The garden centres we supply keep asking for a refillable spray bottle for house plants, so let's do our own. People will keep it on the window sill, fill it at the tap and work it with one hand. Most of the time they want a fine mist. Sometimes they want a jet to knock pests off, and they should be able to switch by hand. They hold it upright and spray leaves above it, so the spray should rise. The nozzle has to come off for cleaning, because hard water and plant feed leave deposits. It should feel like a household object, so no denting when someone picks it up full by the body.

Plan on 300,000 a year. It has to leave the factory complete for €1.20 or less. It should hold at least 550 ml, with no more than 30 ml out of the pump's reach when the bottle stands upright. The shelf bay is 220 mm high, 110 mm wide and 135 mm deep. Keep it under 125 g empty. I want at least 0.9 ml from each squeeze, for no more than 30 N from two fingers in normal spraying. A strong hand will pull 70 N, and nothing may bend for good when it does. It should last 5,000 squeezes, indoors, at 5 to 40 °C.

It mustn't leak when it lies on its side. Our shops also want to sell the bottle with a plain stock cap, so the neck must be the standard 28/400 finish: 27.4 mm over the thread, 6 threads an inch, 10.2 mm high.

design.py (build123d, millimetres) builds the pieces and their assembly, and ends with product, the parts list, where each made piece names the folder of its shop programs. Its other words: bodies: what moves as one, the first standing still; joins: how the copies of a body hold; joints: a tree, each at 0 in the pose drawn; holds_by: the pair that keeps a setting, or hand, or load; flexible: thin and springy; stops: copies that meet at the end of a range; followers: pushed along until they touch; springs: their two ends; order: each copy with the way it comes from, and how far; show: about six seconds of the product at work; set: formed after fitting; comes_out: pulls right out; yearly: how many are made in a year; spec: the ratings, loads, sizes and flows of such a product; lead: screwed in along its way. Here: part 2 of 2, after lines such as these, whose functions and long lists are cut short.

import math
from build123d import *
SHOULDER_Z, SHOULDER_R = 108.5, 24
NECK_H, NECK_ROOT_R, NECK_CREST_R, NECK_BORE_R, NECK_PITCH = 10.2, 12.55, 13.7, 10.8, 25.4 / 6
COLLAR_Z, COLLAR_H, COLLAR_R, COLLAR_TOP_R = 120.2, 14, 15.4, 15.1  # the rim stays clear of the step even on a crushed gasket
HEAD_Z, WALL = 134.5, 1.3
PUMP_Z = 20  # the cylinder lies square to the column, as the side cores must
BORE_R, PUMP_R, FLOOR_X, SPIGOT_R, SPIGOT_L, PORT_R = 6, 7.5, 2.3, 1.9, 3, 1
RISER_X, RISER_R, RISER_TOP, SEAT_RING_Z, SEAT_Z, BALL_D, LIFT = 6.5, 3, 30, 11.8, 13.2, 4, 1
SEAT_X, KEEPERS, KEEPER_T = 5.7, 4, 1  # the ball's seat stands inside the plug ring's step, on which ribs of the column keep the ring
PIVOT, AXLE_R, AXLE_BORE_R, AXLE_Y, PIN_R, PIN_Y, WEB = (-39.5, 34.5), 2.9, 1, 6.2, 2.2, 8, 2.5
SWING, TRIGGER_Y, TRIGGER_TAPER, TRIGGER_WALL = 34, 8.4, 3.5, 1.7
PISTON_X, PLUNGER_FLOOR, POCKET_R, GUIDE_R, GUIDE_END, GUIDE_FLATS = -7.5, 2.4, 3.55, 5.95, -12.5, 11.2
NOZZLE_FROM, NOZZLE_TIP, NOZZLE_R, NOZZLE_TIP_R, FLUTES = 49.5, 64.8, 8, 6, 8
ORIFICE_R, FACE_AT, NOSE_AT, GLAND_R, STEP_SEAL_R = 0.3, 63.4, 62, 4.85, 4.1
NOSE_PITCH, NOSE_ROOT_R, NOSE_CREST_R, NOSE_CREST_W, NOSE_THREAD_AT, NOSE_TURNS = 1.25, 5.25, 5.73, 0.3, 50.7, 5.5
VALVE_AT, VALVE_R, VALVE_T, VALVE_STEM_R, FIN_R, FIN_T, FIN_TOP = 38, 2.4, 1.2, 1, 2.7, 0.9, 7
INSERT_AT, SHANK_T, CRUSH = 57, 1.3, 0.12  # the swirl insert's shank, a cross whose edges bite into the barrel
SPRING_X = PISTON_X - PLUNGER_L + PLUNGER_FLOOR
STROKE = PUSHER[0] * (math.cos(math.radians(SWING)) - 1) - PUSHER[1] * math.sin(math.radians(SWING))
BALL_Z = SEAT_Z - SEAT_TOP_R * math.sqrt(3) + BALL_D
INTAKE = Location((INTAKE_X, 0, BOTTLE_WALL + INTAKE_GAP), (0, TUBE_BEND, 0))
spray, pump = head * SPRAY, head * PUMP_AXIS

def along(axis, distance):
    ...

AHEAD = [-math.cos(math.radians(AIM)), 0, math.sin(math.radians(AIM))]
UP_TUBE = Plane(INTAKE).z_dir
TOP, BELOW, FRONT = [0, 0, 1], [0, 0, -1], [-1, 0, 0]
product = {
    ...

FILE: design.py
    "joints": [
        {"name": "collar", "type": "screw", "on": "bottle", "moves": "collar", "at": [0, 0, COLLAR_Z], "axis": TOP, "pitch": NECK_PITCH, "range": [0, 540], "comes_out": True, "holds_by": ["Gasket-1", "Bottle-1"]},
        {"name": "swivel", "type": "hinge", "on": "collar", "moves": "head", "at": [0, 0, HEAD_Z], "axis": TOP, "holds_by": ["Stem-1", "Collar-1"]},
        {"name": "trigger", "type": "hinge", "on": "head", "moves": "trigger", "at": [PIVOT[0], 0, HEAD_Z + PIVOT[1]], "axis": [0, -1, 0], "range": [0, SWING]},
        {"name": "piston", "type": "slide", "on": "head", "moves": "piston", "at": along(pump, PISTON_X), "axis": [1, 0, 0], "range": [0, STROKE]},
        {"name": "inlet", "type": "slide", "on": "head", "moves": "ball", "at": [SEAT_X, 0, HEAD_Z + BALL_Z], "axis": TOP, "range": [0, LIFT], "holds_by": "load"},
        {"name": "outlet", "type": "slide", "on": "head", "moves": "valve", "at": along(spray, VALVE_AT), "axis": AHEAD, "range": [0, LIFT]},
        # mist when home, jet within the first turn; past two turns the ring lets go, and then the cap comes off for cleaning
        {"name": "nozzle", "type": "screw", "on": "head", "moves": "nozzle", "at": along(spray, NOZZLE_FROM), "axis": AHEAD, "pitch": NOSE_PITCH, "range": [0, 360 * NOSE_TURNS], "comes_out": True, "holds_by": ["Nozzle O-ring-1", "Nozzle-1"]},
    ],
    "stops": [
        {"joint": "trigger", "at": 0, "between": ["Trigger-1", "Pump body-1"]},
        {"joint": "trigger", "at": SWING, "between": ["Trigger-1", "Pump body-1"]},
        {"joint": "inlet", "at": 0, "between": ["Inlet ball-1", "Stem-1"]},
        {"joint": "inlet", "at": LIFT, "between": ["Inlet ball-1", "Pump body-1"]},
        {"joint": "outlet", "at": 0, "between": ["Outlet valve-1", "Barrel-1"]},
        {"joint": "outlet", "at": LIFT, "between": ["Outlet valve-1", "Swirl insert-1"]},
        {"joint": "nozzle", "at": 0, "between": ["Nozzle-1", "Swirl insert-1"]},
    ],
    "followers": [{"joint": "piston", "between": ["Plunger-1", "Trigger-1"], "toward": -1}],
    "springs": [
        {"copy": "Return spring-1", "from": ["piston", along(pump, SPRING_X)], "to": ["head", along(pump, FLOOR_X)]},
        {"copy": "Valve spring-1", "from": ["valve", along(spray, VALVE_AT + FIN_TOP)], "to": ["head", along(spray, INSERT_AT)]},
    ],
    "order": [
        {"put": ["Bottle-1"]},
        {"put": ["Base-1"], "from": BELOW, "travel": 10},
        {"group": "piston", "steps": [{"put": ["Plunger-1"]}, {"put": ["Piston seal-1"], "from": [1, 0, 0], "travel": 10}]},
        {"group": "stem", "steps": [{"put": ["Stem-1"]}, {"put": ["Plug O-ring-1", "Seat O-ring-1"], "from": TOP, "travel": 8}]},
        {"group": "sprayer", "steps": [
            {"put": ["Pump body-1"]},
            {"put": ["Barrel-1"], "from": TOP, "travel": 15},
            {"put": ["Inlet ball-1"], "from": BELOW, "travel": 20},
            {"put": ["Collar-1"], "from": BELOW, "travel": 5},
            {"put": ["@stem"], "from": BELOW, "travel": 32},
            {"put": ["Gasket-1"], "from": BELOW, "travel": 15},
            {"put": ["Outlet valve-1"], "from": AHEAD, "travel": 28},
            {"put": ["Valve spring-1"], "from": AHEAD, "travel": 26},
            {"put": ["Nozzle O-ring-1"], "from": AHEAD, "travel": 5},
            {"put": ["Swirl insert-1"], "from": AHEAD, "travel": 10},
            {"put": ["Return spring-1"], "from": FRONT, "travel": 50},
            {"put": ["@piston"], "from": FRONT, "travel": 40},  # lips and bore greased
            {"put": ["Trigger-1"], "from": FRONT, "travel": 30},
            {"put": ["Shroud-1"], "from": TOP, "travel": 55},
            {"put": ["Nozzle-1"], "from": AHEAD, "travel": 16, "lead": NOSE_PITCH, "at": along(spray, NOZZLE_FROM)},
            {"put": ["Dip tube-1"], "from": BELOW, "travel": 25},
            {"put": ["Strainer-1"], "from": list(-UP_TUBE), "travel": 10},
        ]},
        {"put": ["@sprayer"], "path": [[0, 0, 2 * NECK_PITCH], [0, 0, 25], list(UP_TUBE * 115)], "lead": NECK_PITCH, "at": [0, 0, COLLAR_Z]},  # only the collar turns
    ],
    "show": [
        {"move": {"trigger": SWING, "outlet": LIFT}, "seconds": 0.8},
        {"move": {"outlet": 0, "inlet": LIFT}, "seconds": 0.1},
        {"move": {"trigger": 0}, "seconds": 0.8},
        {"move": {"inlet": 0, "nozzle": 360}, "seconds": 1.3},
        {"move": {"trigger": SWING, "outlet": LIFT}, "seconds": 0.8},
        {"move": {"outlet": 0, "inlet": LIFT}, "seconds": 0.1},
        {"move": {"trigger": 0}, "seconds": 0.8},
        {"move": {"inlet": 0, "nozzle": 0}, "seconds": 1.3},
    ],
    "spec": {
        "size": [None, 95, 195],
        "grams": 110,
        "work": [{"drive": "trigger", "by": "hand", "out": "piston", "travel": 9, "newtons": 34}],  # 3 bar on the piston
        "loads": [{"joint": "trigger", "newtons": 70},  # a hand's full squeeze
                  {"in": "Barrel-1", "bar": 4}, {"in": "Pump body-1", "bar": 4}],
        "flows": [{"of": "water", "bar": 3, "in": along(INTAKE, 2), "out": along(spray, FACE_AT + 0.3),
                   "open": {"inlet": LIFT, "outlet": LIFT}, "shut": {"inlet": 0, "outlet": 0}, "bore": 0.5},
                  {"of": "air", "in": [-25, 0, HEAD_Z + PUMP_Z - PUMP_R - 1], "out": [0, 0, SHOULDER_Z],  # the vent
                   "open": {"trigger": SWING, "piston": STROKE}, "shut": {"trigger": 0, "piston": 0}}],
    },
}
